**Background**

A maker of small industrial robots buys a servomotor for one wrist axis: a compact 200 W motor with a holding brake, a resolver and two flying leads. It reviews prices with its suppliers every year. We make electric motors. Our winding machines need free access all round a coil, and our final assembly line does no soldering.

**Goals**

- 20,000 motors a year at a factory cost of €130 or less, with room for yearly price cuts.
- 0.64 N m rated and 2.2 N m peak torque; 3,000 r/min rated and 6,000 r/min top speed.
- With the power off, the brake holds at least 1.3 N m, also when worn. It releases on 24 V less 10 %.
- Bearing life of at least 10,000 h at rated speed under the full shaft loads.

**Constraints**

- Mounting: 60 mm square flange, pilot 50 h7 x 3 mm, four 5.5 mm holes on a 70 mm circle for M5 cap screws, which are tightened from behind.
- Output shaft: 14 h6, 30 mm long, plain. It takes 245 N radially at mid-length and 88 N axially.
- At most 120 mm long behind the mounting face. The body stays within the 60 mm square; lead outlets may reach 45 mm from the axis.
- At most 1.7 kg with leads.
- The drive has a 560 V DC link and excites a resolver with 7 V at 10 kHz, ratio 0.5.
- Both leads end in M17 couplers. The robot's power plug must not fit the signal lead.
- Gearbox oil stands at the front face; elsewhere there is dust and oily spray (IP54).
- Surroundings up to 40 °C, winding within insulation class F.

## Design

**What the wrist asks of the motor**

1. **Load cases.** Rated power is 0.64 N m x 314 rad/s = 201 W. The 245 N act 15 mm in front of the mounting face. With bearing centres at 8.6 and 78.5 mm behind it, the front bearing carries 245 x 93.5 / 69.9 = 328 N and the rear one 83 N. The front bearing also takes the thrust.

**One row of functions in 107 mm**

2. **Order along the shaft.** From the front come seal, fixed bearing, motor, brake, floating bearing and resolver. The rear bearing could sit directly behind the winding, with the brake outside it. The span would then be about 46 mm and the front bearing's load 371 N. With the brake between the bearings it stays at 328 N.

3. **The core is the outer wall.** A housing sleeve of 3 mm round the core would leave 0.7 mm of iron behind the teeth, which reach 26.3 mm from the axis. Without a sleeve the yoke has 3.4 mm at its narrowest, against the 2.2 mm that half a tooth's flux needs. It also saves a casting. The corners are hollowed with a 5 mm radius, so that an M5 head and its key reach the flange.

**A winding that our machines can lay**

4. **Split core.** A one-piece stator needs needle winding, which we don't have. Twelve loose teeth would put twelve joints in the bore. So the teeth form one ring, joined at the bore by 0.4 mm bridges. Bobbins are wound in the open and pushed on from outside, then the ring slides into the yoke. The yoke is shrunk on the tips with 0.01 mm of grip on the radius.

5. **Twelve slots, ten poles.** This pair cogs 60 times a turn, where twelve slots with eight poles cog 24 times and harder. Each coil has 160 turns of 0.3 mm wire. The estimated 54 V per 1,000 r/min gives √3 x 54 / 104.7 = 0.89 N m/A, so 0.8 A makes 0.71 N m and 2.9 A 2.59 N m before drag, heat and saturation. At 6,000 r/min the voltage peaks at 324 x 1.414 = 458 V, which leaves 102 V of the 560 V link for the winding's own drop.

6. **Heat.** 0.8 A in 0.071 mm² is 11.3 A/mm², which is high. Heat-conducting epoxy therefore fills the winding and sits with thermal paste in bored seats of bracket and housing. A thermistor lies by the end turns.

7. **Rotor.** NdFeB magnets sit on ten flats of a stamped pack. At 6,000 r/min a 3.1 g magnet pulls with 0.0031 x 628² x 0.015 = 18 N on 176 mm² of glue, or 0.1 MPa. Glass tape of 0.2 mm backs the glue. The rotor measures 33 mm in a 34 mm bore.

**Shaft loads and oil at the front**

8. **Front bearing.** With 88 N of thrust and 40 N of spring preload added, the equivalent load is 0.56 x 328 + 1.8 x 128 = 414 N. A 6002, rated about 5.6 kN, lasts (5,600/414)³ = 2,470 million turns, or 13,700 h at 3,000 r/min. The slimmer 6902, at about 4.3 kN, would reach 6,200 h and fail the target. The rear 6900, rated about 2.7 kN, sees 0.56 x 83 + 1.8 x 40 = 118 N and lasts longer still. Collar and circlip hold the inner ring; a screwed retainer clamps the outer one.

9. **Shaft.** It is C45. The highest bending stress, in the 14.6 mm relief beside the front bearing, is 32 x 5,490 / (π x 14.6³) = 18 MPa. Trebled for notches such as the circlip's groove, that is 54 MPa, against about 250 for C45 in rotating bending. An FKM lip seal keeps the oil out.

**A brake that holds without power**

10. **Two friction faces.** Six springs of 24 N press an armature on a phenolic disc, and the disc on a plate. Torque is 2 x 0.3 x 144 N x 18.25 mm = 1.58 N m. One face would hold 0.79 N m, too little. At a worn gap of 0.22 mm the springs give 23.3 N each and the brake 1.53 N m.

11. **Torque path.** The disc floats on a square hub, which is keyed to the shaft. The key's straight flank sees 226 N on 3.6 mm², or 63 MPa, where the sintered hub yields at about 250. Three spacers set the 0.1 mm gap and guide the armature.

**Position signal and leads**

12. **Frameless resolver.** A resolver with its own bearings would need a coupling and more length. The frameless one is clamped on the shaft's end by an M4 screw, whose head clears the cover by 0.7 mm. Three clamps let its stator turn to zero.

13. **Plugs in place of solder.** Soldered lead ends are ruled out on the final line. Phase, thermistor and brake plugs go through two windows in the closed housing, under a hood. The resolver has its own plug under the cover. Crimped square ferrules between moulded ribs take pull and twist off the wires.

14. **Couplers.** Power has eight pins on an 8.4 mm circle. Signal uses a seven-position pattern on a 6.4 mm circle, so the power plug doesn't enter.

**Making 20,000 a year within the cost**

- Front bracket and rear housing: A380, die cast, with draft on walls and ribs; seats, spigots and faces are turned, then holes are drilled and the power outlet's pad and windows milled. Machining them from bar would waste most of the metal.
- Core and rotor sheets, end plates, retainer, armature, brake plate, clamps and balance plates: stamped, so each is a flat outline; the end plates' bores are also chamfered and ground.
- Brake body, hub and resolver sleeve: pressed and sintered, with all shapes along the pressing direction.
- Cover and hood: PBT-GF30, moulded without slides. The lead openings run down to the parting face.
- Bobbins: PPS-GF40, moulded round their pins. Grommets: moulded FKM.
- Shaft: turned, knurled, keyseated and ground between centres. Brake spacers: turned, then ground in sets of three.
- Friction disc: moulded phenolic, with milled rubbing faces.
- Bought: bearings, seal, magnets, resolver, connectors, couplers and screws.

**Assembly and service**

1. Bond the tooth ring, wind the bobbins and push them on.
2. Weld the yoke between its end plates, grind both registers, press in the spring pins, and shrink the yoke on the ring.
3. Add thermistor, board and sockets; solder in the winding shop; cast the resin.
4. Press balance plates and pack on the shaft, glue and wrap the magnets, and add key, hub, retainer, front bearing and circlip.
5. Press the seal into the bracket, insert the rotor and screw the retainer down past it. Lower the stator over the rotor.
6. Build the brake, and screw it into the housing over wave spring and rear bearing.
7. Feed the brake through its window, so that the disc is free to slide on the hub. Lower the housing and tighten four M3 x 35 screws.
8. Fit and zero the resolver, connect earth and plugs, and close hood and cover.

For service, three screws free the cover and give access to the resolver. Four free the hood, once its sealant is cut, and give access to the plugs.

**Check against the brief**

- Cost: not costed; quotes must still show €130 or less, with room for yearly cuts. The sleeveless core, die castings, stamped and sintered parts and plastic cover serve it.
- Rated and peak torque: estimated at 0.64 and 2.2 N m hot, with nothing to spare; to be tested. A shortfall needs a longer core.
- Speed: the back-EMF allows 6,000 r/min; the torque left there is to be worked out from the winding's inductance, and tested.
- Holding torque: met, 1.53 N m worn, at the lining's least friction of 0.3.
- Release at 21.6 V: to be tested. The hot coil is estimated to pull 150 N across a worn 0.22 mm gap, against 140 N of springs. That thin margin isn't proof, and limits wear to 0.12 mm. Springs of 22.5 N would need 130 N and still hold 1.43 N m worn; they, or a stronger coil, must come before production.
- Bearing life: met in fatigue, 13,700 h; the grease's life in a hot motor is to be tested.
- Mounting and shaft: met; four 5.5 mm holes lie on 70 mm, and pilot and shaft end are ground or turned to their bands, 49.975 to 50 and 13.989 to 14 mm.
- Length: met, 107 mm.
- Section: met. The hood's top edges reach 41.4 mm from the axis and the signal grommet 34.4 mm.
- Mass: estimated at 1.5 kg; to be weighed.
- Drive: phase connector (600 V) and power coupler (630 V) are rated above the 560 V link; the winding's insulation is to be tested.
- Resolver: met by the bought part's rating, 7 V at 10 kHz and ratio 0.5.
- Couplers: met, by different pin patterns.
- Oil and IP54: seal, gasket, grommets and sealant are provided; to be tested.
- Class F at 40 °C: to be tested. At 11.3 A/mm² the winding depends on sound resin and thermal paste. The rise from 27 W of hot copper loss and the brake's 7.7 W is still to be worked out.

design.py (build123d, millimetres) builds the pieces and their assembly, and ends with product, the parts list, where each made piece names the folder of its shop programs. Its other words: bodies: what moves as one, the first standing still; joins: how the copies of a body hold; joints: a tree, each at 0 in the pose drawn; after: joints that move first; stops: copies that meet at the end of a range; springs: their two ends; cables: drawn only; order: each copy with the way it comes from, and how far; show: about six seconds of the product at work; part_of: the larger machine; in_place: wound, tied or threaded where it sits; yearly: how many are made in a year; spec: the ratings, loads, sizes and flows of such a product; drives: what moves each axis; tools: tool points with their payload; tolerances: datums, sizes and fits that matter, by piece. Part 1 of 3:

FILE: design.py
"""AC servomotor for a robot's wrist axis: 60 mm frame, 200 W, with holding brake, resolver and two flying leads."""

from math import atan, cos, degrees, radians, sin, tan

from build123d import *


# Motor frame: z runs along the shaft from the mounting face to the rear, +y is the side of the power outlet.

# Outline that bracket, core, housing and cover share
FRAME = 60
NOTCH_X, NOTCH_Y, NOTCH_R = 20, 19.5, 5  # hollow corners let a key reach the mounting screws
EDGE_R = 2
TIE_X, TIE_Y, TIE_HOLE, CHANNEL_R = 17, 26.7, 3.3, 3
CHANNEL_X, CHANNEL_Y = TIE_X - CHANNEL_R, TIE_Y - CHANNEL_R  # screw channels of the rear housing
WELD_X, WELD_R, WELD_DEPTH = 26, 3.5, 0.3  # a groove in each hollow of the core takes a laser seam
DOWEL_X, DOWEL_Y, DOWEL_D, DOWEL_L = 26.8, 16, 3, 30  # ISO 8752 spring pins, tight in core and bracket
DOWEL_SEAT, DOWEL_DEPTH = 3.2, 5
REGISTER_D, REGISTER_CHAMFER, SPIGOT_D, SPIGOT_H = 56.5, 0.25, 56.48, 1.1
ROOM_D, RESIN_SEAT_D = 53, 54  # as cast, and as bored round the winding
TIES = [(sx * TIE_X, sy * TIE_Y) for sx, sy in ((1, 1), (-1, 1), (-1, -1), (1, -1))]
DOWELS = [(DOWEL_X, DOWEL_Y), (-DOWEL_X, DOWEL_Y)]
TAP_DRILL = {2.5: 2.05, 3: 2.5, 4: 3.3}
PITCH = {2.5: 0.45, 3: 0.5, 4: 0.7}
DRILL_POINT, CAST_STOCK = 140, 0.6

# Front bracket; 60 mm servo flange with a 50 h7 pilot and four 5.5 holes on a 70 circle
BRACKET_L, BRACKET_DRAFT = 21, 1.1
EAR_T, EAR_CIRCLE, EAR_R = 5.7, 79, 2
PILOT_D, PILOT_H, PILOT_CHAMFER = 49.99, 3, 0.4
MOUNT_PCD, MOUNT_HOLE, MOUNT_CHAMFER = 70, 5.5, 0.3
OPENING_D = 18
SEAL_D, SEAL_W, SEAL_AT = 22, 4, -2
FRONT_BEARING, FRONT_AT, FRONT_RELIEF_D = (15, 32, 9, 20.4), 4.1, 28  # 6002: bore, outside, width, inner ring
SEAT_PLAY, JOURNAL_OVER = 0.012, 0.005  # H7 seats and a k5 journal
CLIP_T, CLIP_GROOVE_D, CLIP_GROOVE_W, CLIP_LAND = 1, 14.3, 1.1, 1.1  # DIN 471 15 x 1
RETAINER_D, RETAINER_BORE, RETAINER_T, RETAINER_EAR_D, RETAINER_HOLE = 37, 28.5, 1.5, 7.4, 2.7
RETAINER_SCREWS, RETAINER_R, RETAINER_TAP, RETAINER_DRILL = (15, 135, 255), 19.5, 5.2, 6.5
RETAINER_NIP = 0.2  # the bearing stands so far out of its boss, and the retainer clamps it
BOSS_D, SCREW_BOSS_D, POCKET_AT, POCKET_DRAFT = 38, 6, 2.5, 2.3
RIB_T, RIB_END, RIBS, RIB_ANGLE = 2.4, 11, 6, 45
CLIP_AT, COLLAR_AT = FRONT_AT - CLIP_T, FRONT_AT + FRONT_BEARING[2]
BOSS_END = COLLAR_AT - RETAINER_NIP
TIE_TAP, TIE_DRILL = 8.5, 10.5
MOUNTS = [(MOUNT_PCD / 2 * cos(radians(a)), MOUNT_PCD / 2 * sin(radians(a))) for a in (45, 135, 225, 315)]

# Stator: twelve slots, a toothed ring keyed in a yoke that is the outer wall. The teeth run on inside the end plates.
# Yoke sheets and end plates are stacked on an expanding mandrel in bore and keyways and welded into one conductor; the registers are then ground from that mandrel.
# The yoke is shrunk on the teeth's tips. Its bare end faces and the spring pins earth the core.
# The clearances along the shaft allow for a stack that is 0.3 long or short.
STATOR_L = 22
SHEET_T, SHEETS, TOOTH_SHEETS, END_PLATE_T = 0.35, 56, 62, 1.2
SLOTS, BORE_D, TOOTH_W, SHOE_AT, SHOE_W = 12, 34, 4.4, 18.1, 6.2
BRIDGE, BRIDGE_ANGLE = 0.4, 10
YOKE_AT, TOOTH_END, TOOTH_PLAY, TOOTH_GRIP = 25.7, 26.3, 0.05, 0.01
CORE_L, TOOTH_L = SHEETS * SHEET_T, TOOTH_SHEETS * SHEET_T
CORE_AT = BRACKET_L + END_PLATE_T
CORE_MID = BRACKET_L + STATOR_L / 2

# Winding: 160 turns of 0.3 grade 2 wire fill 72 % of a coil's room, four coils in series to a phase; 10.6 ohms, 54 V at 1000 r/min.
# Hot, it gives 0.64 N m at 0.8 A, with 27 W of copper loss, and 2.2 N m at 2.9 A.
# An aramid liner wraps each coil in its slots, against the iron and the next phase; the bobbin carries it round the tooth's ends.
LINER_T, LINER_OVER, LINER_PLAY, SLOT_GAP, WINDING_WIRE = 0.2, 2, 0.03, 0.4, 0.35
BOBBIN_PLAY, BOBBIN_END_PLAY, BOBBIN_WALL, BOBBIN_DRAFT, CAP_T, CAP_R = 0.15, 0.15, 0.9, 0.55, 1.05, 0.5
INNER_FLANGE, OUTER_FLANGE = (4.45, 14.3, 1.5), (3.8, 14, 0.4)  # half width, half length, corner
POST_AT, POST_W, POST_FROM, POST_TOP, PIP_W, PIP_H = 15.8, 7.4, 12.6, 15.7, 1.2, 1  # the posts begin 1.4 behind the magnets
PIN_D, PIN_L, PIN_AT, PIN_Y, PIN_IN = 0.6, 5, 16.95, 2.15, 2.2  # moulded in
BOBBIN_AT = CORE_MID - BOBBIN_END_PLAY  # the bobbins rest on the last tooth sheet, and their feet on the last yoke sheet
BOBBIN_IN, BOBBIN_OUT = SHOE_AT - BOBBIN_WALL, YOKE_AT + BOBBIN_WALL
LINER_IN, LINER_OUT = SHOE_AT + LINER_PLAY, YOKE_AT - LINER_PLAY
CAP_W, CAP_L = TOOTH_W + 2 * LINER_PLAY, TOOTH_L + 2 * (BOBBIN_END_PLAY + CAP_T)
TUBE_W, TUBE_L, TUBE_R = CAP_W + 2 * LINER_T, CAP_L + 2 * LINER_T, CAP_R + LINER_T

# Connection board, and the thermistor in its double sleeve between the end turns of two coils of phase V
BOARD_OD, BOARD_ID, BOARD_T, PIN_HOLE, PHASE_HOLE, PHASE_PIN_D = 50, 26, 1.2, 0.9, 1.1, 0.8
SENSE_ANGLE, SENSE_R, SENSE_TIP, SENSE_D, SENSE_UNDER, SENSE_HOLE = 75, 20.8, 25.2, 1.8, 1.3, 2.2
BOARD_AT = BOBBIN_AT + POST_TOP + PIP_H

# Resin, cast under vacuum round winding and board. It covers the end turns by 0.5 at least, and leads their heat through thermal paste into bracket and housing.
RESIN_D, RESIN_NOSE, RESIN_RIM, RESIN_SHOULDER, RESIN_END, RESIN_END_D = 53.8, 17.2, 14.6, 48.7, 51.3, 51.6
RESIN_STEPS, RESIN_END_PLAY = ((15.6, 44.1), (12.5, 46)), 0.4  # bores (radius, from z) behind the rotor
RESIN_DIMPLE_D, RESIN_DIMPLE_END = 4.6, 16.5  # over the retainer's screws

# Rear housing; its own z starts at the core
HOUSING_L, HOUSING_DRAFT, LUG_L = 44, 0.75, 5
HOUSING_AT = BRACKET_L + STATOR_L
REAR_AT = HOUSING_AT + HOUSING_L
FLOOR, ROOM_DRAFT, BRAKE_SEAT, REAR_BOSS_D, LIP_D, RELIEF_D = 39.5, 1.55, 32, 28, 17, 30
REAR_BEARING, WAVE_H = (10, 22, 6, 13.8), 1  # 6900
BRAKE_PILOT_H, BRAKE_PILOT_PLAY = 2.5, 0.06
BRAKE_SCREWS, BRAKE_HOLE = (60, 180, 300), 2.9
BRAKE_PIN, BRAKE_PIN_D, BRAKE_PIN_L, BRAKE_PIN_HOLE = 270, 2, 8, 2.2  # an ISO 8752 spring pin clocks the brake
COVER_SCREWS, COVER_SCREW_R, COVER_BOSS_AT = (90, 210, 330), 23.2, 35
CLAMP_SCREWS, CLAMP_R, CLAMP_BOSS_AT = (0, 120, 240), 21, 37.5
PAD_Y, PAD_NOSE, PAD_NOSE_W, PAD_WALL = 29.1, 2, 5, 7
WINDOW_L, WINDOW_WIDTHS, WINDOW_R = 6, (19.6, 7.6), 2  # over the board's sockets and over the brake's
EARTH_AT, EARTH_X, EARTH_ANGLE, EARTH_LUG_T, LOCK_WASHER_T = 15.5, -2.5, -15, 0.5, 0.4
REAR_BEARING_AT = HOUSING_AT + FLOOR - WAVE_H - REAR_BEARING[2]

# Rotor: ten surface magnets under glass tape, on a pack that is bonded on two pins and is 0.5 longer than they are
POLES, ROTOR_T, ROTOR_SHEETS, ROTOR_FLAT, ROTOR_BORE, NIB_D = 10, 0.5, 45, 13.8, 15.95, 0.8
STACKING_HOLE, STACKING_R = 2, 10.9
MAGNET_L, MAGNET_W, MAGNET_T, GLUE, WRAP_T = 22, 8, 2.5, 0.02, 0.2
BALANCE_D, BALANCE_T = 30, 1.5
ROTOR_L = ROTOR_SHEETS * ROTOR_T

# Shaft; the output end is 14 h6 x 30
SHAFT_D, SHAFT_OUT, SHAFT_CHAMFER, CENTRE_D = 13.995, 30, 0.5, 3.2
COLLAR_D, KNURL_D, NECK_D, HUB_SEAT_D, TAIL_D = 20, 16, 15.5, 13.97, 12
REAR_JOURNAL = 9.99  # g5; the end screw clamps the inner ring through the resolver's sleeve
KEY_W, KEY_L, KEY_DEPTH = 3, 6, 1.8  # DIN 6885 A 3 x 3
END_TAP, END_DRILL, UNDERCUT_W, UNDERCUT = 9, 12, 1, 0.2

# Brake: six springs of 24 N on two faces at a mean radius of 18.25 hold 1.58 N m at the lining's least friction of 0.3.
# Spacers in steps of 0.02 set the gap to 0.1. Hot and at 21.6 V the coil pulls 270 N across it, and still 150 N across a worn gap of 0.22.
BRAKE_D, BRAKE_L, BRAKE_BORE, BRAKE_R = 50, 13, 13, 22.5
BRAKE_RECESS_D, BRAKE_RECESS = 24, 1  # keeps the back 1.5 off the rear bearing
GROOVE_ID, GROOVE_OD, GROOVE_DEPTH, LEAD_SLOT = 28, 40, 10, 6.1
SPRINGS, SPRING_R, SPRING_POCKET = 6, 10.25, 4.5
SPRING_OD, SPRING_WIRE, SPRING_COILS, SPRING_FREE = 4.3, 0.7, 8, 13.8
BRAKE_GAP, ARMATURE_D, ARMATURE_BORE, ARMATURE_T = 0.1, 50, 13, 2.7
DISC_D, DISC_T, LINING_ID, DISC_RELIEF, DISC_BOSS_D, DISC_BOSS_L, DISC_CHAMFER = 40, 2.5, 33, 0.3, 28, 2.5, 0.5
PLATE_BORE, PLATE_T, PLATE_HOLE = 29.5, 2, 2.7
SPACERS, SPACER_D, SPACER_PLAY = (30, 150, 270), 4, 0.2
HUB_AF, HUB_R, HUB_L, HUB_BORE, HUB_PLAY, KEYWAY_TO = 18, 3, 8, 14, 0.07, 8.4
BRAKE_TAP, BRAKE_DRILL = 6, 8
BRAKE_AT = HOUSING_AT + BRAKE_SEAT - BRAKE_L
ARMATURE_AT = BRAKE_AT - BRAKE_GAP - ARMATURE_T
DISC_AT = ARMATURE_AT - DISC_T
SPACER_L = BRAKE_AT - DISC_AT
SPRING_FITTED = GROOVE_DEPTH + BRAKE_GAP
HUB_AT = 50.3

# Frameless resolver, size 15
RESOLVER_D, RESOLVER_L, RESOLVER_BORE, RESOLVER_GAP_D = 36.83, 16, 9.52, 23
RESOLVER_RIM, RESOLVER_GROOVE_W, RESOLVER_GROOVE_D, RESOLVER_EXIT = 2.5, 2, 34.3, 72
RESOLVER_SEAT_D, RESOLVER_JOURNAL = 36.85, 9.5
CLAMP_D, CLAMP_T, CLAMP_HOLE = 7.4, 1.5, 2.7
ROCKER_R, ROCKER_L, ROCKER_W, ROCKER_DEPTH = 20.8, 7, 5, 0.4  # slot under each clamp
SLEEVE_OD, SLEEVE_ID, END_WASHER_T = 13.2, 10.2, 1.6
RESOLVER_AT = REAR_AT - RESOLVER_RIM
SLEEVE_AT = REAR_BEARING_AT + REAR_BEARING[2]
SLEEVE_L = RESOLVER_AT - SLEEVE_AT
SHAFT_END = RESOLVER_AT + RESOLVER_L - 0.8

# Cover; its own z starts at the housing's rear face
COVER_H, COVER_D, COVER_DRAFT, COVER_EDGE, RIM_H, FOOT_H, FOOT_INSET = 20, 57.2, 1, 1, 1.6, 3.5, 0.4
COVER_WALL, GASKET_T, GASKET_SET, GASKET_BORE, GASKET_LAND = 2, 1, 0.8, 50.2, 1.05
COVER_BOSS_D, COVER_HOLE, NOSE_D, NOSE_H, NOSE_SEAT, SINK_D, SINK_H = 6, 3.2, 4.9, 1.2, 5.2, 7.3, 2.6
SEAL_WASHER_T = 0.5
EXIT_Y = 10.5  # the signal lead leaves the far side

# Leads, grommets and the power outlet's hood
POWER_D, SIGNAL_D = 7, 4.8
GROMMET_WALL, GROMMET_RIM, GROMMET_RIM_T, GROMMET_LEAN, SQUEEZE = 1.3, 0.6, 1.5, 1, 0.25
# A ferrule is crimped square on each jacket; the ribs of a cleat hold it against pull, push and twist.
POWER_FERRULE, SIGNAL_FERRULE, FERRULE_R = (8.8, 6), (6.4, 4), 1.5  # across flats, length
CLEAT_T, CLEAT_PLAY, CLEAT_DRAFT = 1.4, 0.15, 0.55
HOOD_L, HOOD_W, HOOD_H, HOOD_NOSE, HOOD_KNEE, HOOD_WALL, HOOD_DRAFT = 40, 16, 11.7, 6.8, 34.5, 1.5, 1
HOOD_HEAD_L, HOOD_HEAD_W = 12.3, 23
HOOD_SCREWS, HOOD_SCREW_X, HOOD_EAR_T, HOOD_EAR_D, HOOD_HOLE = (15.5, 37.2), 10.5, 2, 5.6, 2.8
HOOD_TAP, HOOD_DRILL = 5, 5.8  # the rear two holes are blind
HOOD_AT = HOUSING_AT + PAD_NOSE + 0.5
CLEAT_AT = -GROMMET_RIM_T - 0.2  # along the lead, from the wall's inner face
FERRULE_AT = CLEAT_AT - CLEAT_T - CLEAT_PLAY
POWER_Y = PAD_Y + POWER_D / 2 + GROMMET_WALL - SQUEEZE
POWER_WALL_AT = HOOD_AT + HOOD_L - HOOD_WALL - 0.1
SIGNAL_Z = REAR_AT + GASKET_SET + SIGNAL_D / 2 + GROMMET_WALL - SQUEEZE
SIGNAL_WALL_AT = FRAME / 2 - FOOT_INSET - COVER_WALL - 0.1
POCKET_W, POCKET_H = SIGNAL_D + 2 * (GROMMET_WALL + GROMMET_RIM + 0.3), SIGNAL_Z - REAR_AT + SIGNAL_D / 2 + GROMMET_WALL + GROMMET_RIM + 0.8

# Keyed, latching connectors inside: width, height, depth of the socket, and how far the plug stands out of it.
# Those of winding, thermistor and brake face the housing's windows, and are plugged once the motor is shut.
PHASE_SOCKET, SENSE_SOCKET, BRAKE_SOCKET, RESOLVER_SOCKET = (12, 4.2, 6, 5.3), (4.6, 4.2, 6, 5.3), (6, 4.5, 4.9, 4.8), (7.4, 5.2, 5, 3)
SOCKET_WALL, SOCKET_WELL, SOCKET_KEY, WIRE_IN = 0.5, 3.2, 0.7, 2
PHASE_X, SENSE_X, SOCKET_Y, PHASE_PITCH, PHASE_PIN_Y = -3, 6.5, 24.3, 4, 20.3
WIRE_D, SENSE_WIRE_D, SIGNAL_WIRE_D = 1.3, 0.9, 0.7
PHASE_POLES, SENSE_POLES, BRAKE_POLES = [(k * PHASE_PITCH, 0) for k in (-1, 0, 1)], [(-0.8, 0), (0.8, 0)], [(-1, 0), (1, 0)]
RESOLVER_POLES = [(x, y) for x in (-2, 0, 2) for y in (-1, 1)]
PHASE_PADS = {phase: (PHASE_X + x, PHASE_PIN_Y) for phase, (x, _) in zip("UWV", PHASE_POLES)}
SOCKET_Z, BRAKE_SOCKET_Z, RESOLVER_SOCKET_Z = BOARD_AT + BOARD_T + PHASE_SOCKET[1] / 2, BRAKE_AT + 3.3, REAR_AT + 7
WINDOWS = list(zip((SOCKET_Z - HOUSING_AT, BRAKE_SOCKET_Z - HOUSING_AT), WINDOW_WIDTHS))

# Couplers with an M17 x 1 quick-lock nose; their own z starts at the mouth
PLUG_D, PLUG_L, BARREL_AT, NUT_AT = 20, 50.4, 15.8, 36.8
PLUG_NOSE_D, PLUG_THREAD, PLUG_THREAD_AT, PLUG_TURNS, PLUG_BORE = 15.7, 17, 4.1, 6, 14.4
PLUG_RINGS, PLUG_RING_D, PLUG_LANE_W = ((10.1, 10.8), (12.1, 13.5)), 18, 4
PANEL_W, PANEL_END, PLUG_BOSS_AT, PLUG_BOSS_D, PLUG_RIB_AT, PLUG_RIB_W = 8.6, 35.3, 31.4, 5.4, 30.3, 0.5
NUT_AF, NUT_FLAT_L, NUT_GROOVES, NUT_HOLE = 18.4, 6.3, (1.6, 3.3), 11
NUT_THREAD, NUT_THREAD_L, INSERT_END, JACKET_AT, SHIELD_AT = 18, 6, 25, 35, 38
# The inserts differ, so that the robot's power plug doesn't go on the resolver's coupler: eight cavities on a circle for power, seven round one for signal.
POWER_PIN_R, POWER_PIN_STEP, SIGNAL_PIN_R, SIGNAL_PIN_STEP = 4.2, 360 / 8, 3.2, 360 / 7
POWER_PINS, SIGNAL_PINS = ([(r * cos(radians(k * step)), r * sin(radians(k * step))) for k in range(count)]
                           for r, step, count in ((POWER_PIN_R, POWER_PIN_STEP, 8), (SIGNAL_PIN_R, SIGNAL_PIN_STEP, len(RESOLVER_POLES))))

TILT = degrees(atan((PAD_Y + HOOD_H - FRAME / 2) / (HOOD_AT + HOOD_KNEE)))
MOTOR = Rot(TILT, 0, 0) * Pos(0, 0, FRAME / 2) * Rot(-90, 0, 0)
POWER_PLUG = Pos(-69.6, -22.5, 7.62) * Rot(0, 0, 107.3) * Rot(0, 78, 0) * Rot(0, 0, -20)
SIGNAL_PLUG = Pos(-108.5, -24.7, PLUG_D / 2) * Rot(0, 0, -41) * Rot(0, 90, 0) * Rot(0, 0, -130)
ON_BASE = (Align.CENTER, Align.CENTER, Align.MIN)


def polar(r, angle):
    return r * cos(radians(angle)), r * sin(radians(angle))


def slope(angle, length):
    return length * tan(radians(angle))


def repeated(corners, count):
    """Corners (x, y, radius) of one sector, repeated round the axis."""
    turns = [radians(360 * k / count) for k in range(count)]
    return [(x * cos(t) - y * sin(t), x * sin(t) + y * cos(t), r) for t in turns for x, y, r in corners]


def quartered(corners):
    """Corners (x, y, radius) of the first quadrant, mirrored into the other three."""
    half = corners + [(-x, y, r) for x, y, r in reversed(corners)]
    return half + [(-x, -y, r) for x, y, r in half]


def rounded(corners, plane=Plane.XY):
    """A face through corners (x, y, radius)."""
    with BuildSketch(plane) as sketch:
        Polygon(*[(x, y) for x, y, _ in corners], align=None)
        for radius in sorted({r for _, _, r in corners if r}):
            spots = [Vector(x, y) for x, y, r in corners if r == radius]
            fillet([v for v in sketch.vertices() if any((Vector(v) - s).length < 1e-4 for s in spots)], radius)
    return sketch.sketch


def half_section(points):
    """A face through (radius, z) or (radius, z, fillet), to be revolved about z."""
    return rounded([(*p, 0)[:3] for p in points], Plane.XZ)


def drilled(d, depth, thread=0, thread_depth=0):
    """The room of a blind hole from z = 0 down, with its drill point and, if tapped, its thread."""
    mouth = [(thread / 2, 0), (thread / 2, -thread_depth), (d / 2, -thread_depth)] if thread else [(d / 2, 0)]
    with BuildPart() as hole:
        revolve(half_section([(0, 0), *mouth, (d / 2, -depth), (0, -depth - slope(90 - DRILL_POINT / 2, d / 2))]), Axis.Z)
    return hole.part


def ring(outside, bore, length, edge=0):
    with BuildPart() as part:
        Cylinder(outside / 2, length, align=ON_BASE)
        Hole(bore / 2)
        if edge:
            chamfer(part.edges().filter_by(GeomType.CIRCLE), edge)
    return part.part


def frame_corners(inset=0):
    side, x, y = FRAME / 2 - inset, NOTCH_X - inset, NOTCH_Y - inset
    return quartered([(side, y, EDGE_R - inset), (x, y, NOTCH_R + inset), (x, side, EDGE_R - inset)])


def frame_outline(inset=0):
    return rounded(frame_corners(inset))


def flange_outline(inset=0):
    with BuildSketch() as sketch:
        Rectangle(FRAME - 2 * inset, FRAME - 2 * inset)
        Circle(EAR_CIRCLE / 2 - inset, mode=Mode.INTERSECT)
        fillet(sketch.vertices(), EAR_R - inset)
    return sketch.sketch


def drafted(outline, start, end, angle, inset=0):
    """A solid of that outline, which leans in by the angle from z = 0."""
    with BuildPart() as part:
        loft([Pos(0, 0, z) * outline(inset + slope(angle, z)) for z in (start, end)], ruled=True)
    return part.part


def channel_outline(inset=0):
    """The frame's outline with the four screw channels."""
    side, x, y = FRAME / 2 - inset, CHANNEL_X - inset, CHANNEL_Y - inset
    with BuildSketch() as sketch:
        add(frame_outline(inset))
        for sx, sy in ((1, 1), (-1, 1), (-1, -1), (1, -1)):
            with Locations((sx * (x + FRAME / 4), sy * (y + FRAME / 4))):
                RectangleRounded(FRAME / 2, FRAME / 2, CHANNEL_R + inset, mode=Mode.SUBTRACT)
        steps = [v for v in sketch.vertices() if abs(abs(v.Y) - y) < 1e-4 and abs(v.X) > NOTCH_X - 1]
        lips = [v for v in sketch.vertices() if abs(abs(v.Y) - side) < 1e-4]
        fillet(steps + lips, EDGE_R - inset)
    return sketch.sketch


def bracket_body(stock=0):
    """The front bracket's cast shape; stock is what the lathe takes off its faces."""
    end = BRACKET_L + stock
    lean = slope(POCKET_DRAFT, BRACKET_L + SPIGOT_H - POCKET_AT)
    with BuildPart() as pocket:
        revolve(half_section([(0, BOSS_END + stock), (BOSS_D / 2 - slope(POCKET_DRAFT, stock), BOSS_END + stock, 0.8 * stock), (BOSS_D / 2 + slope(POCKET_DRAFT, BOSS_END - POCKET_AT), POCKET_AT, 1.5),
                              (ROOM_D / 2 - lean, POCKET_AT, 1.5), (ROOM_D / 2 + lean, 2 * (BRACKET_L + SPIGOT_H) - POCKET_AT), (0, 2 * (BRACKET_L + SPIGOT_H) - POCKET_AT)]), Axis.Z)
        root = RIB_T / 2 + slope(3, RIB_END)
        rib = extrude(rounded([(root, 0, 0), (RIB_T / 2, RIB_END, 0.8), (-RIB_T / 2, RIB_END, 0.8), (-root, 0, 0)], Plane.YZ), FRAME / 2, mode=Mode.PRIVATE)
        with PolarLocations(0, RIBS, RIB_ANGLE):
            add(rib, mode=Mode.SUBTRACT)
        fillet(pocket.edges(Select.NEW), 0.7)
        foot = SCREW_BOSS_D / 2 + slope(POCKET_DRAFT, BOSS_END - POCKET_AT)
        boss = revolve(half_section([(0, 0), (foot + 1, 0), (foot + 1, POCKET_AT), (foot, POCKET_AT, 0.8), (SCREW_BOSS_D / 2 - slope(POCKET_DRAFT, stock), BOSS_END + stock),
                                     (0, BOSS_END + stock)]), Axis.Z, mode=Mode.PRIVATE)
        with PolarLocations(RETAINER_R, len(RETAINER_SCREWS), RETAINER_SCREWS[0]):
            add(boss, mode=Mode.SUBTRACT)
    with BuildPart() as body:
        add(drafted(flange_outline, -stock, EAR_T, BRACKET_DRAFT))
        add(drafted(frame_outline, EAR_T, end, BRACKET_DRAFT))
        if stock:
            revolve(half_section([(0, -stock), (PILOT_D / 2 + stock + 0.2, -stock), (PILOT_D / 2 + stock, -PILOT_H - stock), (0, -PILOT_H - stock)]), Axis.Z)
            revolve(half_section([(0, end), (SPIGOT_D / 2 + stock, end), (SPIGOT_D / 2 + stock - 0.1, end + SPIGOT_H), (0, end + SPIGOT_H)]), Axis.Z)
        else:
            revolve(half_section([(0, 0), *PILOT_PROFILE[::-1], (0, -PILOT_H)]), Axis.Z)
            revolve(half_section([(0, end), *[(r, end + z) for r, z in SPIGOT_PROFILE], (0, end + SPIGOT_H)]), Axis.Z)
        add(pocket.part, mode=Mode.SUBTRACT)
    return body.part


PILOT_PROFILE = [(PILOT_D / 2 - PILOT_CHAMFER, -PILOT_H), (PILOT_D / 2, PILOT_CHAMFER - PILOT_H), (PILOT_D / 2, 0)]
SPIGOT_PROFILE = [(SPIGOT_D / 2, 0), (SPIGOT_D / 2, SPIGOT_H - 0.2), (SPIGOT_D / 2 - 0.2, SPIGOT_H)]
FRONT_SEAT_R = (FRONT_BEARING[1] + SEAT_PLAY) / 2
BRACKET_BORE = [(FRONT_SEAT_R + 0.4, BOSS_END), (FRONT_SEAT_R, BOSS_END - 0.4), (FRONT_SEAT_R, FRONT_AT), (FRONT_RELIEF_D / 2, FRONT_AT), (FRONT_RELIEF_D / 2, SEAL_AT + SEAL_W),
                (SEAL_D / 2 + 0.3, SEAL_AT + SEAL_W), (SEAL_D / 2, SEAL_AT + SEAL_W - 0.6), (SEAL_D / 2, SEAL_AT), (OPENING_D / 2, SEAL_AT), (OPENING_D / 2, -PILOT_H)]
BRACKET_RESIN_SEAT = [(RESIN_SEAT_D / 2 + 0.3, BRACKET_L + SPIGOT_H), (RESIN_SEAT_D / 2, BRACKET_L + SPIGOT_H - 0.3), (RESIN_SEAT_D / 2, RESIN_RIM - RESIN_END_PLAY)]


def make_front_bracket():
    with BuildPart() as bracket:
        add(bracket_body())
        for bore in (BRACKET_BORE, BRACKET_RESIN_SEAT):
            revolve(half_section([(0, bore[0][1]), *bore, (0, bore[-1][1])]), Axis.Z, mode=Mode.SUBTRACT)
        with Locations(*MOUNTS):
            Cylinder(MOUNT_HOLE / 2, EAR_T, align=ON_BASE, mode=Mode.SUBTRACT)
            Cone(MOUNT_HOLE / 2 + MOUNT_CHAMFER, MOUNT_HOLE / 2, MOUNT_CHAMFER, align=ON_BASE, mode=Mode.SUBTRACT)
        tie, dowel, retainer = drilled(TAP_DRILL[3], TIE_DRILL, 3, TIE_TAP), drilled(DOWEL_D, DOWEL_DEPTH), drilled(TAP_DRILL[2.5], RETAINER_DRILL, 2.5, RETAINER_TAP)
        with Locations(*[(*polar(RETAINER_R, a), BOSS_END) for a in RETAINER_SCREWS]):
            add(retainer, mode=Mode.SUBTRACT)
        with Locations(*[(x, y, BRACKET_L) for x, y in TIES]):
            add(tie, mode=Mode.SUBTRACT)
        with Locations(*[(x, y, BRACKET_L) for x, y in DOWELS]):
            add(dowel, mode=Mode.SUBTRACT)
    return bracket.part


def make_bearing_retainer():
    """Clamps the front bearing's outer ring. Its ears reach out beyond the rotor, so that a driver passes."""
    with BuildPart() as retainer:
        with BuildSketch() as outline:
            Circle(RETAINER_D / 2)
            with PolarLocations(RETAINER_R, len(RETAINER_SCREWS), RETAINER_SCREWS[0]):
                Circle(RETAINER_EAR_D / 2)
            fillet([v for v in outline.vertices() if abs(v.Y) > 0.1 and abs(Vector(v).length - RETAINER_D / 2) < 0.01], 2)
            Circle(RETAINER_BORE / 2, mode=Mode.SUBTRACT)
            with PolarLocations(RETAINER_R, len(RETAINER_SCREWS), RETAINER_SCREWS[0]):
                Circle(RETAINER_HOLE / 2, mode=Mode.SUBTRACT)
        extrude(amount=RETAINER_T)
    return retainer.part


def housing_room():
    """What the die's core leaves free in the rear housing: the room round the bearing boss, the screw bosses and the ribs."""
    front, seat = -SPIGOT_H - 2, BRAKE_SEAT - CAST_STOCK
    wall = lambda r, z: r - slope(ROOM_DRAFT, z + SPIGOT_H)
    bosses = [(BRAKE_SCREWS, REAR_BOSS_D / 2 - 2, 7, seat), ((BRAKE_PIN,), BRAKE_R, 6, seat), (COVER_SCREWS, COVER_SCREW_R, 7, COVER_BOSS_AT), (CLAMP_SCREWS, CLAMP_R, 6, CLAMP_BOSS_AT)]
    with BuildPart() as room:
        revolve(half_section([(0, front), (wall(ROOM_D / 2, front), front), (wall(ROOM_D / 2, FLOOR), FLOOR, 1.5),
                              (REAR_BOSS_D / 2 + 0.5, FLOOR, 1), (REAR_BOSS_D / 2, seat), (0, seat)]), Axis.Z)
        for angles, r, width, top in bosses:
            for angle in angles:
                for z, w in ((FLOOR + 0.5, width), (top, width - 2 * slope(3.5, FLOOR - top))):
                    with BuildSketch(Plane.XY.offset(z).rotated((0, 0, angle))):
                        with Locations(((r + FRAME / 2) / 2, 0)):
                            SlotCenterToCenter(FRAME / 2 - r, w)
                loft(mode=Mode.SUBTRACT)
        for angle in BRAKE_SCREWS:
            for z, grow in ((seat, 0.2), (BRAKE_SEAT - BRAKE_PILOT_H, 0)):
                with BuildSketch(Plane.XY.offset(z).rotated((0, 0, angle))):
                    with Locations((BRAKE_D / 2 + 1.6, 0)):
                        Rectangle(4 + grow, 3 + 2 * grow)
            loft(mode=Mode.SUBTRACT)
    return room.part


def housing_body(stock=0):
    """The rear housing's cast shape; stock is what the lathe takes off its faces."""
    with BuildPart() as body:
        add(drafted(frame_outline, -stock, LUG_L, HOUSING_DRAFT))
        add(drafted(channel_outline, LUG_L, HOUSING_L + stock, HOUSING_DRAFT))
        spigot = [(SPIGOT_D / 2 + stock, 0), (SPIGOT_D / 2 + stock - 0.1, SPIGOT_H)] if stock else SPIGOT_PROFILE
        revolve(half_section([(0, -stock), *[(r, -stock - z) for r, z in spigot], (0, -stock - SPIGOT_H)]), Axis.Z)
        add(housing_room(), mode=Mode.SUBTRACT)
    return body.part


REAR_SEAT_R, BRAKE_PILOT_R = (REAR_BEARING[1] + SEAT_PLAY) / 2, (BRAKE_D + BRAKE_PILOT_PLAY) / 2
HOUSING_BORE = [(BRAKE_PILOT_R + 0.4, BRAKE_SEAT - BRAKE_PILOT_H), (BRAKE_PILOT_R, BRAKE_SEAT - BRAKE_PILOT_H + 0.6), (BRAKE_PILOT_R, BRAKE_SEAT),
                (REAR_SEAT_R + 0.4, BRAKE_SEAT), (REAR_SEAT_R, BRAKE_SEAT + 0.4), (REAR_SEAT_R, FLOOR), (LIP_D / 2, FLOOR), (LIP_D / 2, HOUSING_L - RESOLVER_RIM)]
HOUSING_RESIN_SEAT = [(RESIN_SEAT_D / 2 + 0.3, -SPIGOT_H), (RESIN_SEAT_D / 2, 0.3 - SPIGOT_H), (RESIN_SEAT_D / 2, RESIN_SHOULDER + RESIN_END_PLAY - HOUSING_AT)]
RESOLVER_SEAT = [(RESOLVER_SEAT_D / 2 + 0.3, HOUSING_L), (RESOLVER_SEAT_D / 2, HOUSING_L - 0.3), (RESOLVER_SEAT_D / 2, HOUSING_L - RESOLVER_RIM),
                 (RELIEF_D / 2, HOUSING_L - RESOLVER_RIM), (RELIEF_D / 2, HOUSING_L - RESOLVER_RIM - 0.7), (LIP_D / 2, HOUSING_L - RESOLVER_RIM - 0.7)]
HOOD_HOLES = [(sx * HOOD_SCREW_X, HOOD_AT - HOUSING_AT + z) for z in HOOD_SCREWS for sx in (1, -1)]
PAD = Plane((0, PAD_Y, 0), x_dir=(0, 0, 1), z_dir=(0, 1, 0))


def make_rear_housing():
    with BuildPart() as housing:
        add(housing_body())
        for bore in (HOUSING_RESIN_SEAT, HOUSING_BORE, RESOLVER_SEAT):
            revolve(half_section([(0, bore[0][1]), *bore, (0, bore[-1][1])]), Axis.Z, mode=Mode.SUBTRACT)
        with Locations(*TIES):
            Cylinder(TIE_HOLE / 2, LUG_L, align=ON_BASE, mode=Mode.SUBTRACT)
        dowel = Rot(180, 0, 0) * drilled(DOWEL_SEAT, DOWEL_DEPTH)
        with Locations(*DOWELS):
            add(dowel, mode=Mode.SUBTRACT)
        for angles, r, d, start in ((BRAKE_SCREWS, BRAKE_R, BRAKE_HOLE, BRAKE_SEAT), (COVER_SCREWS, COVER_SCREW_R, 3, COVER_BOSS_AT), (CLAMP_SCREWS, CLAMP_R, 2.5, CLAMP_BOSS_AT),
                                    (COVER_SCREWS, COVER_SCREW_R, NOSE_SEAT, HOUSING_L - NOSE_H - 0.3), ((BRAKE_PIN,), BRAKE_R, BRAKE_PIN_HOLE, BRAKE_SEAT)):
            with Locations(*[(*polar(r, a), start) for a in angles]):
                Cylinder(d / 2, HOUSING_L - start, align=ON_BASE, mode=Mode.SUBTRACT)
        with BuildSketch(Plane.XY.offset(HOUSING_L)):
            with PolarLocations(ROCKER_R, len(CLAMP_SCREWS), CLAMP_SCREWS[0]):
                SlotCenterToCenter(ROCKER_L, ROCKER_W, rotation=90)
        extrude(amount=-ROCKER_DEPTH, mode=Mode.SUBTRACT)
        # Pad for the hood, with the plugs' windows and the earth point
        with BuildSketch(PAD):
            with Locations((LUG_L + HOUSING_L / 2, 0)):
                Rectangle(HOUSING_L, FRAME)
            with Locations((PAD_NOSE + PAD_NOSE_W / 2, 0)):
                SlotCenterToCenter(2 * HOOD_SCREW_X, PAD_NOSE_W, rotation=90)
        extrude(amount=2, mode=Mode.SUBTRACT)
        with BuildSketch(PAD):
            for z, width in WINDOWS:
                with Locations((z, 0)):
                    RectangleRounded(WINDOW_L, width, WINDOW_R)
            with Locations((EARTH_AT, EARTH_X)):
                Circle(3 / 2)
            with Locations(*[(z, x) for x, z in HOOD_HOLES[:2]]):
                Circle(2.5 / 2)
        extrude(amount=-PAD_WALL, mode=Mode.SUBTRACT)
        blind = drilled(TAP_DRILL[2.5], HOOD_DRILL, 2.5, HOOD_TAP)
        with Locations(*[PAD.location * Pos(z, x) for x, z in HOOD_HOLES[2:]]):
            add(blind, mode=Mode.SUBTRACT)
    return housing.part


def core_sheet(bore, thickness):
    with BuildPart() as sheet:
        with BuildSketch():
            add(frame_outline())
            add(bore, mode=Mode.SUBTRACT)
            with Locations(*TIES):
                Circle(TIE_HOLE / 2, mode=Mode.SUBTRACT)
            with Locations(*DOWELS):
                Circle(DOWEL_D / 2, mode=Mode.SUBTRACT)
            with GridLocations(2 * WELD_X, 2 * (NOTCH_Y - WELD_DEPTH + WELD_R), 2, 2):
                Circle(WELD_R, mode=Mode.SUBTRACT)
        extrude(amount=thickness)
    return sheet.part


KEY_HALF, KEY_END, YOKE_CORNER = TOOTH_W / 2 + TOOTH_PLAY, TOOTH_END - TOOTH_GRIP, (YOKE_AT, slope(180 / SLOTS, YOKE_AT), 1)
YOKE_BORE = repeated([(YOKE_AT, -KEY_HALF, 0.2), (KEY_END, -KEY_HALF, 0.2), (KEY_END, KEY_HALF, 0.2), (YOKE_AT, KEY_HALF, 0.2), YOKE_CORNER], SLOTS)
TOOTH_HALF = [(TOOTH_END, TOOTH_W / 2, 0.3), (SHOE_AT, TOOTH_W / 2, 0), (SHOE_AT, SHOE_W / 2, 0.2),
              (*polar((BORE_D / 2 + BRIDGE) / cos(radians(BRIDGE_ANGLE / 2)), 180 / SLOTS - BRIDGE_ANGLE / 2), 0.2)]
TEETH = repeated([(x, -y, r) for x, y, r in reversed(TOOTH_HALF)] + TOOTH_HALF, SLOTS)


def make_yoke_sheet():
    return core_sheet(rounded(YOKE_BORE), SHEET_T)


def make_core_end_plate():
    """Its bore takes the spigot of the bracket or the housing; the chamfers clear the spigot's root."""
    with BuildSketch() as bore:
        Circle(REGISTER_D / 2)
    with BuildPart() as plate:
        add(core_sheet(bore.sketch, END_PLATE_T))
        chamfer(plate.edges().filter_by(GeomType.CIRCLE).group_by(SortBy.RADIUS)[-1], REGISTER_CHAMFER)
    return plate.part


def make_tooth_sheet():
    with BuildPart() as sheet:
        extrude(rounded(TEETH), SHEET_T)
        Hole(BORE_D / 2)
    return sheet.part


def across(x):
    return Plane.YZ.offset(x)


def bobbin_window():
    """The room of the tooth and its shoe in a bobbin."""
    with BuildPart() as window:
        for width, x0, x1 in ((SHOE_W + 2 * BOBBIN_PLAY, POST_AT - 4, SHOE_AT), (TOOTH_W + 2 * BOBBIN_PLAY, SHOE_AT, BOBBIN_OUT)):
            for x in (x0, x1):
                lean = slope(BOBBIN_DRAFT, BOBBIN_OUT - x)
                with BuildSketch(across(x)):
                    Rectangle(width + 2 * slope(BOBBIN_DRAFT, x1 - x), TOOTH_L + 2 * (BOBBIN_END_PLAY + lean))
            loft()
    return window.part


def bobbin_pins():
    return [Pos(PIN_AT, y, POST_TOP - PIN_IN) * make_pin(PIN_D, PIN_L) for y in (-PIN_Y, PIN_Y)]


def bobbin_body():
    """A frame round the shoe holds a cap on each end of the tooth. x points out from the motor's axis, z = 0 is the middle of the window."""
    plates = [(BOBBIN_IN, SHOE_AT, INNER_FLANGE[0], -INNER_FLANGE[1], INNER_FLANGE[1], INNER_FLANGE[2]),
              (YOKE_AT, BOBBIN_OUT, OUTER_FLANGE[0], CORE_AT + CORE_L - BOBBIN_AT, OUTER_FLANGE[1], OUTER_FLANGE[2]),
              (POST_AT, SHOE_AT, POST_W / 2, POST_FROM, POST_TOP, 0.8)]
    with BuildPart() as body:
        for x0, x1, half, z0, z1, corner in plates:
            lean = slope(BOBBIN_DRAFT, half)
            plan = [(x0, 0, 0), (x0 + lean, -half, 0), (x1 - lean, -half, 0), (x1, 0, 0), (x1 - lean, half, 0), (x0 + lean, half, 0)]
            plate = extrude(rounded(plan, Plane.XY.offset(z0)), z1 - z0, mode=Mode.PRIVATE)
            add(plate & extrude(rounded([(half, z0, corner), (half, z1, corner), (-half, z1, corner), (-half, z0, corner)], across(x0)), x1 - x0, mode=Mode.PRIVATE))
        with BuildSketch(across(SHOE_AT - BOBBIN_WALL / 2)):
            RectangleRounded(CAP_W, CAP_L, CAP_R)
        extrude(amount=LINER_OUT - SHOE_AT + BOBBIN_WALL / 2)
        with BuildSketch(across(LINER_OUT)):
            with Locations((0, CAP_L / 2)):
                RectangleRounded(CAP_W, 2 * CAP_T, CAP_R, align=(Align.CENTER, Align.MAX))
        extrude(amount=BOBBIN_WALL / 2)
        with Locations((PIN_AT, 0, POST_TOP)):
            Box(PIP_W, PIP_W, PIP_H, align=ON_BASE)
    return body.part


def make_bobbin():
    with BuildPart() as bobbin:
        add(bobbin_body())
        add(bobbin_window(), mode=Mode.SUBTRACT)
        add(bobbin_pins(), mode=Mode.SUBTRACT)
    return bobbin.part


def slot_half(x, inset):
    """Half the width of a pole at x, so far inside the middle of its slots."""
    return slope(180 / SLOTS, x) - inset / cos(radians(180 / SLOTS))


def pole_wedge(x0, x1, inset):
    """A pole's share of both slots, as long as the liner."""
    with BuildPart() as wedge:
        with BuildSketch():
            Polygon(*[(x, side * slot_half(x, inset)) for x, side in ((x0, -1), (x1, -1), (x1, 1), (x0, 1))], align=None)
        extrude(amount=TOOTH_L / 2 + LINER_OVER, both=True)
    return wedge.part


def make_slot_liner():
    """Wrapped round tooth and caps, and folded shut over both sides of the coil; its overlaps are left out"""
    with BuildPart() as liner:
        add(pole_wedge(LINER_IN, LINER_OUT, SLOT_GAP / 2))
        add(pole_wedge(LINER_IN + LINER_T, LINER_OUT - LINER_T, SLOT_GAP / 2 + LINER_T), mode=Mode.SUBTRACT)
        for width, length, corner, mode in ((TUBE_W, TUBE_L, TUBE_R, Mode.ADD), (CAP_W, CAP_L, CAP_R, Mode.SUBTRACT)):
            with BuildSketch(across(LINER_IN)):
                RectangleRounded(width, length, corner)
            extrude(amount=LINER_OUT - LINER_IN, mode=mode)
    return liner.part


def coil_outside():
    """The winding is as thick over the tooth's ends as in the slots; its two ends are wrapped round the pins."""
    tail_z, tail_x = POST_TOP + PIP_H / 2, LINER_IN + 1
    with BuildPart() as coil:
        for x in (LINER_IN + LINER_T, LINER_OUT - LINER_T):
            build = slot_half(x, SLOT_GAP / 2 + LINER_T) - TUBE_W / 2
            with BuildSketch(across(x)):
                RectangleRounded(TUBE_W + 2 * build, TUBE_L + 2 * build, TUBE_R + build)
        loft()
        for y in (-PIN_Y, PIN_Y):
            with BuildLine():
                FilletPolyline((PIN_AT, y, tail_z), (tail_x, y, tail_z), (tail_x, y, TUBE_L / 2 + 1), radius=0.6)
            with BuildSketch(Plane((PIN_AT, y, tail_z), z_dir=(1, 0, 0))):
                Circle(WINDING_WIRE / 2)
            sweep()
            with Locations((PIN_AT, y, POST_TOP)):
                Cylinder(PIN_D / 2 + WINDING_WIRE, PIP_H - 0.2, align=ON_BASE)
    return coil.part


def make_coil():
    with BuildPart() as coil:
        add(coil_outside())
        with BuildSketch(across(LINER_IN)):
            RectangleRounded(TUBE_W, TUBE_L, TUBE_R)
        extrude(amount=LINER_OUT - LINER_IN, mode=Mode.SUBTRACT)
        add(bobbin_pins(), mode=Mode.SUBTRACT)
    return coil.part


def make_pin(d, length):
    with BuildPart() as pin:
        Cylinder(d / 2, length, align=ON_BASE)
        chamfer(pin.edges().filter_by(GeomType.CIRCLE), d / 10)
    return pin.part


def make_spring_pin(d, length, wall):
    """ISO 8752; a tenth thicker when free, and drawn 0.06 thicker than its name."""
    r = d / 2 + 0.03
    with BuildPart() as pin:
        revolve(half_section([(r - wall, 0), (r - wall / 3, 0), (r, wall), (r, length - wall), (r - wall / 3, length), (r - wall, length)]), Axis.Z)
        Box(d, wall / 2, length, align=(Align.MIN, Align.CENTER, Align.MIN), mode=Mode.SUBTRACT)
    return pin.part


BOBBIN_PINS = [(x, y) for x, y, _ in repeated([(PIN_AT, -PIN_Y, 0), (PIN_AT, PIN_Y, 0)], SLOTS)]


def make_connection_board():
    with BuildPart() as board:
        with BuildSketch():
            Circle(BOARD_OD / 2)
            Circle(BOARD_ID / 2, mode=Mode.SUBTRACT)
            with Locations(*BOBBIN_PINS):
                Circle(PIN_HOLE / 2, mode=Mode.SUBTRACT)
            with Locations(*PHASE_PADS.values()):
                Circle(PHASE_HOLE / 2, mode=Mode.SUBTRACT)
            with Locations(polar(SENSE_R, SENSE_ANGLE)):
                Circle(SENSE_HOLE / 2, mode=Mode.SUBTRACT)
        extrude(amount=BOARD_T)
    return board.part


def make_thermistor():
    """Its sleeve runs unbroken through the board into its own socket, and meets no copper; z = 0 is the board's underside."""
    with BuildPart() as probe:
        with BuildLine():
            FilletPolyline((SENSE_R, 0, BOARD_T), (SENSE_R, 0, -SENSE_UNDER), (SENSE_TIP, 0, -SENSE_UNDER), radius=1.2)
        with BuildSketch(Plane((SENSE_R, 0, BOARD_T))):
            Circle(SENSE_D / 2)
        sweep()
        fillet(probe.faces().sort_by(Axis.X)[-1].edges(), SENSE_D / 3)
    return probe.part


def keyed_outline(width, height):
    """Two cut corners let a plug in one way only."""
    x, y = width / 2, height / 2
    return rounded([(*corner, 0) for corner in ((x, y), (-x, y), (-x, SOCKET_KEY - y), (SOCKET_KEY - x, -y), (x - SOCKET_KEY, -y), (x, SOCKET_KEY - y))])


def make_socket(size):
    """The mouth lies at z = 0. Contacts and latch are left out"""
    width, height, depth, _ = size
    with BuildPart() as socket:
        Box(width, height, depth, align=(Align.CENTER, Align.CENTER, Align.MAX))
        extrude(keyed_outline(width - 2 * SOCKET_WALL, height - 2 * SOCKET_WALL), SOCKET_WELL, dir=(0, 0, -1), mode=Mode.SUBTRACT)
    return socket.part


def make_plug(size, poles, wire):
    width, height, _, out = size
    with BuildPart() as plug:
        extrude(Pos(0, 0, out) * keyed_outline(width - 2 * SOCKET_WALL - 0.06, height - 2 * SOCKET_WALL - 0.06), out + SOCKET_WELL, dir=(0, 0, -1))
        chamfer(plug.faces().sort_by(Axis.Z)[0].edges(), 0.3)
        with Locations(*[(x, y, out) for x, y in poles]):
            Hole(wire / 2 + 0.05, WIRE_IN)
    return plug.part


def facing_window(x, y, z):
    return Plane((x, y, z), x_dir=(1, 0, 0), z_dir=(0, 1, 0)).location


PHASE_MOUTH, SENSE_MOUTH = facing_window(PHASE_X, SOCKET_Y, SOCKET_Z), facing_window(SENSE_X, SOCKET_Y, SOCKET_Z)
BRAKE_MOUTH = facing_window(0, GROOVE_OD / 2 - 0.1 + BRAKE_SOCKET[2], BRAKE_SOCKET_Z)
RESOLVER_MOUTH = Rot(0, 0, RESOLVER_EXIT) * Plane((RESOLVER_D / 2 + RESOLVER_SOCKET[1] / 2, -RESOLVER_SOCKET[2] / 2, RESOLVER_SOCKET_Z), x_dir=(0, 0, 1), z_dir=(0, -1, 0)).location
PHASE_PIN_L = BOARD_T + 0.3

def make_stator_resin():
    """It also fills the room between the wires and inside the bobbins, which is left open here"""
    (neck, neck_at), (lip, lip_at) = RESIN_STEPS
    with BuildPart() as pole:
        add([pole_wedge(SHOE_AT - 0.1, YOKE_AT + 0.05, SLOT_GAP / 2), coil_outside(), bobbin_body(), *bobbin_pins()])
    with BuildPart() as core:
        with BuildSketch(Plane.XY.offset(CORE_AT)):
            Circle(FRAME / 2)
            add(rounded(repeated([YOKE_CORNER], SLOTS)), mode=Mode.SUBTRACT)
        extrude(amount=CORE_L)
        extrude(Pos(0, 0, CORE_MID - TOOTH_L / 2) * rounded(TEETH), TOOTH_L, dir=(0, 0, 1))
    with BuildPart() as resin:
        revolve(half_section([(BORE_D / 2, RESIN_NOSE, 0.5), (RESIN_D / 2, RESIN_RIM, 0.5), (RESIN_D / 2, RESIN_SHOULDER, 0.5), (RESIN_END_D / 2, RESIN_SHOULDER), (RESIN_END_D / 2, RESIN_END, 0.5),
                              (lip, RESIN_END, 0.5), (lip, lip_at), (neck, lip_at), (neck, neck_at), (BORE_D / 2, neck_at)]), Axis.Z)
        with PolarLocations(RETAINER_R, len(RETAINER_SCREWS), RETAINER_SCREWS[0]):
            Cylinder(RESIN_DIMPLE_D / 2, RESIN_DIMPLE_END, align=ON_BASE, mode=Mode.SUBTRACT)
        add(core.part, mode=Mode.SUBTRACT)
        with Locations((0, 0, BOBBIN_AT)):
            with PolarLocations(0, SLOTS):
                add(pole.part, mode=Mode.SUBTRACT)
        add([Pos(0, 0, BOARD_AT) * ring(BOARD_OD, BOARD_ID, BOARD_T), Pos(0, 0, BOARD_AT) * Rot(0, 0, SENSE_ANGLE) * make_thermistor()], mode=Mode.SUBTRACT)
        with Locations(*[(x, y, BOARD_AT + BOARD_T - PHASE_PIN_L) for x, y in PHASE_PADS.values()]):
            Cylinder(PHASE_PIN_D / 2, PHASE_PIN_L, align=ON_BASE, mode=Mode.SUBTRACT)
        for mouth, (width, height, depth, _) in ((PHASE_MOUTH, PHASE_SOCKET), (SENSE_MOUTH, SENSE_SOCKET)):
            with Locations(mouth):
                Box(width, height, 2 * depth, mode=Mode.SUBTRACT)
    return resin.part


def shaft_profile(stock=0):
    """(radius, z) from the output end to the tail; stock stays on the ground seats."""
    out, front, hub = SHAFT_D / 2 + stock, (FRONT_BEARING[0] + JOURNAL_OVER) / 2 + stock, HUB_SEAT_D / 2 + stock
    rear, sensor = REAR_JOURNAL / 2 + stock, RESOLVER_JOURNAL / 2 + stock
    journal_at, knurl_at, knurl_end, hub_end = CLIP_AT - CLIP_LAND, BRACKET_L - BALANCE_T, BRACKET_L + ROTOR_L + BALANCE_T + 0.5, HUB_AT + HUB_L
    return [(SHAFT_D / 2 - SHAFT_CHAMFER, -SHAFT_OUT), (out, SHAFT_CHAMFER + stock - SHAFT_OUT), (out, journal_at - 0.5), (front, journal_at), (front, COLLAR_AT),
            (COLLAR_D / 2 - 0.3, COLLAR_AT), (COLLAR_D / 2, COLLAR_AT + 0.3), (COLLAR_D / 2, knurl_at - 0.3), (COLLAR_D / 2 - 0.3, knurl_at),
            (KNURL_D / 2, knurl_at), (KNURL_D / 2, knurl_end), (NECK_D / 2, knurl_end + 1), (NECK_D / 2, HUB_AT), (hub, HUB_AT), (hub, hub_end - 0.5), (hub - 0.3, hub_end),
            (TAIL_D / 2, hub_end), (TAIL_D / 2, REAR_BEARING_AT), (rear, REAR_BEARING_AT), (rear, SLEEVE_AT + 1), (sensor, SLEEVE_AT + 2),
            (sensor, SHAFT_END - 0.4 - stock), (RESOLVER_JOURNAL / 2 - 0.4, SHAFT_END)]


# Grinding reliefs at the bearings' shoulders: (journal, z)
UNDERCUTS = [(FRONT_BEARING[0], COLLAR_AT - UNDERCUT_W), (REAR_BEARING[0], REAR_BEARING_AT)]
KEY_AT, KEY_ANGLE = HUB_AT + HUB_L / 2, 45


def make_shaft():
    with BuildPart() as shaft:
        revolve(half_section([(0, slope(60, CENTRE_D / 2) - SHAFT_OUT), (CENTRE_D / 2, -SHAFT_OUT), *shaft_profile(), (0, SHAFT_END)]), Axis.Z)
        for d, z in UNDERCUTS:
            add(Pos(0, 0, z) * ring(d + 1, d - 2 * UNDERCUT, UNDERCUT_W), mode=Mode.SUBTRACT)
        add(Pos(0, 0, CLIP_AT) * ring(COLLAR_D, CLIP_GROOVE_D, CLIP_GROOVE_W), mode=Mode.SUBTRACT)
        add(Pos(0, 0, SHAFT_END) * drilled(TAP_DRILL[4], END_DRILL, 4, END_TAP), mode=Mode.SUBTRACT)
        with Locations((0, 0, SHAFT_END - slope(60, 0.5))):
            Cone(2, 2.5, slope(60, 0.5), align=ON_BASE, mode=Mode.SUBTRACT)
        with BuildSketch(across(HUB_BORE / 2 - KEY_DEPTH)):
            with Locations((0, KEY_AT)):
                SlotOverall(KEY_L, KEY_W, rotation=90)
        extrude(amount=KEY_W, mode=Mode.SUBTRACT)
    return shaft.part


def make_key():
    with BuildPart() as key:
        with BuildSketch(Plane.YZ):
            SlotOverall(KEY_L, KEY_W, rotation=90)
        extrude(amount=KEY_W)
    return key.part


NIB_FOOT = (ROTOR_FLAT, slope(180 / POLES, ROTOR_FLAT) - NIB_D / 2)
ROTOR_OUTLINE = repeated([(NIB_FOOT[0] + 0.5, -NIB_FOOT[1] - 0.16, 0.25), (NIB_FOOT[0], -NIB_FOOT[1], 0), (*NIB_FOOT, 0), (NIB_FOOT[0] + 0.5, NIB_FOOT[1] + 0.16, 0.25)], POLES)


def make_rotor_sheet():
    """Ten flats for the magnets, with a nib between each two; two holes line the sheets up on the stacking pins."""
    with BuildPart() as sheet:
        extrude(rounded(ROTOR_OUTLINE), ROTOR_T)
        Hole(ROTOR_BORE / 2)
        with PolarLocations(STACKING_R, 2):
            Hole(STACKING_HOLE / 2)
    return sheet.part


def make_balance_plate():
    return ring(BALANCE_D, ROTOR_BORE, BALANCE_T)


def make_magnet():
    with BuildPart() as magnet:
        with BuildSketch():
            Circle(ROTOR_FLAT + MAGNET_T)
            with Locations((ROTOR_FLAT + GLUE, 0)):
                Rectangle(MAGNET_T + 1, MAGNET_W, align=(Align.MIN, Align.CENTER), mode=Mode.INTERSECT)
        extrude(amount=MAGNET_L)
    return magnet.part


def make_magnet_wrap():
    return ring(2 * (ROTOR_FLAT + MAGNET_T + WRAP_T), 2 * (ROTOR_FLAT + MAGNET_T), MAGNET_L)


def make_inner_ring(bore, outside, width, shoulder):
    return ring(shoulder, bore, width)


def make_outer_ring(bore, outside, width, shoulder):
    with BuildPart() as outer:
        add(ring(outside, shoulder + 0.1, width))
        chamfer(outer.edges().filter_by(GeomType.CIRCLE).group_by(SortBy.RADIUS)[-1], 0.3)
    return outer.part


def make_circlip():
    """It shuts the inner ring in against the collar."""
    with BuildPart() as clip:
        with BuildSketch():
            with Locations((-0.5, 0)):
                Circle(CLIP_GROOVE_D / 2 + 1.7)
            with Locations(*[polar(CLIP_GROOVE_D / 2 + 1.5, a) for a in (-15, 15)]):
                Circle(1.5)
                Circle(0.85, mode=Mode.SUBTRACT)
            Circle(CLIP_GROOVE_D / 2, mode=Mode.SUBTRACT)
            Polygon((0, 0), polar(COLLAR_D, -6), polar(COLLAR_D, 6), align=None, mode=Mode.SUBTRACT)
        extrude(amount=CLIP_T)
    return clip.part


def make_shaft_seal():
    """Its open side faces the gearbox's oil; the lip is drawn as it lies on the shaft."""
    r, shaft = SEAL_D / 2, SHAFT_D / 2
    with BuildPart() as seal:
        revolve(half_section([(shaft + 0.9, SEAL_W), (r, SEAL_W), (r, 0.5), (r - 0.3, 0), (r - 1, 0), (r - 1, SEAL_W - 1), (shaft + 1.3, SEAL_W - 1), (shaft + 1.3, 0.4),
                              (shaft + 0.5, 0.4), (shaft - 0.1, 1.1), (shaft + 0.4, SEAL_W - 1.5)]), Axis.Z)
    return seal.part


def make_wave_spring():
    """Three waves of 0.3 strip, 2.2 high when free, drawn 0.2 higher than they sit."""
    strip, steps = 0.3, 36
    with BuildPart() as spring:
        for k in range(steps + 1):
            angle = 3 + 354 * k / steps
            with BuildSketch(Plane.XZ.rotated((0, 0, angle))):
                with Locations((REAR_BEARING[1] / 2 - 1.2, WAVE_H / 2 + (WAVE_H + 0.2 - strip) / 2 * sin(radians(3 * angle)))):
                    Rectangle(2, strip)
        loft()
    return spring.part


def brake_pockets():
    """Coil groove, lead slot and spring pockets, all of one depth."""
    with BuildSketch() as pockets:
        Circle(GROOVE_OD / 2)
        Rectangle(LEAD_SLOT, BRAKE_D, align=(Align.CENTER, Align.MIN))
        Circle(GROOVE_ID / 2, mode=Mode.SUBTRACT)
        with PolarLocations(SPRING_R, SPRINGS):
            Circle(SPRING_POCKET / 2)
        Circle(BRAKE_D / 2, mode=Mode.INTERSECT)
    return pockets.sketch


def brake_blank():
    """The lead-in at its back clears the root of the housing's pilot."""
    r = BRAKE_D / 2
    with BuildPart() as blank:
        revolve(half_section([(BRAKE_BORE / 2, 0), (r, 0), (r, BRAKE_L - 0.4), (r - 0.2, BRAKE_L - 0.4), (r - 0.7, BRAKE_L), (BRAKE_RECESS_D / 2 + 0.5, BRAKE_L),
                              (BRAKE_RECESS_D / 2, BRAKE_L - BRAKE_RECESS), (BRAKE_BORE / 2, BRAKE_L - BRAKE_RECESS)]), Axis.Z)
    return blank.part


def make_brake_body():
    with BuildPart() as body:
        add(brake_blank())
        extrude(brake_pockets(), GROOVE_DEPTH, mode=Mode.SUBTRACT)
        rear = drilled(TAP_DRILL[2.5], BRAKE_DRILL, 2.5, BRAKE_TAP)
        with Locations(*[polar(BRAKE_R, a) for a in SPACERS]):
            add(Rot(180, 0, 0) * rear, mode=Mode.SUBTRACT)
        with Locations((*polar(BRAKE_R, BRAKE_PIN), BRAKE_L)):
            Hole(TAP_DRILL[2.5] / 2, BRAKE_DRILL)
        with Locations(*[(*polar(BRAKE_R, a), BRAKE_L) for a in BRAKE_SCREWS]):
            add(rear, mode=Mode.SUBTRACT)
    return body.part


def make_brake_coil():
    return ring(GROOVE_OD - 0.2, GROOVE_ID + 0.2, GROOVE_DEPTH - 0.5)


def make_brake_spring():
    # The room that the coiled spring takes as fitted
    return ring(SPRING_OD, SPRING_OD - 2 * SPRING_WIRE, SPRING_FITTED)


def make_armature():
    """Three slots ride on the spacers and take the braking torque."""
    with BuildPart() as armature:
        with BuildSketch():
            Circle(ARMATURE_D / 2)
            Circle(ARMATURE_BORE / 2, mode=Mode.SUBTRACT)
            with PolarLocations(BRAKE_R + 3, len(SPACERS), SPACERS[0]):
                SlotCenterToCenter(6, SPACER_D + SPACER_PLAY, mode=Mode.SUBTRACT)
        extrude(amount=ARMATURE_T)
    return armature.part
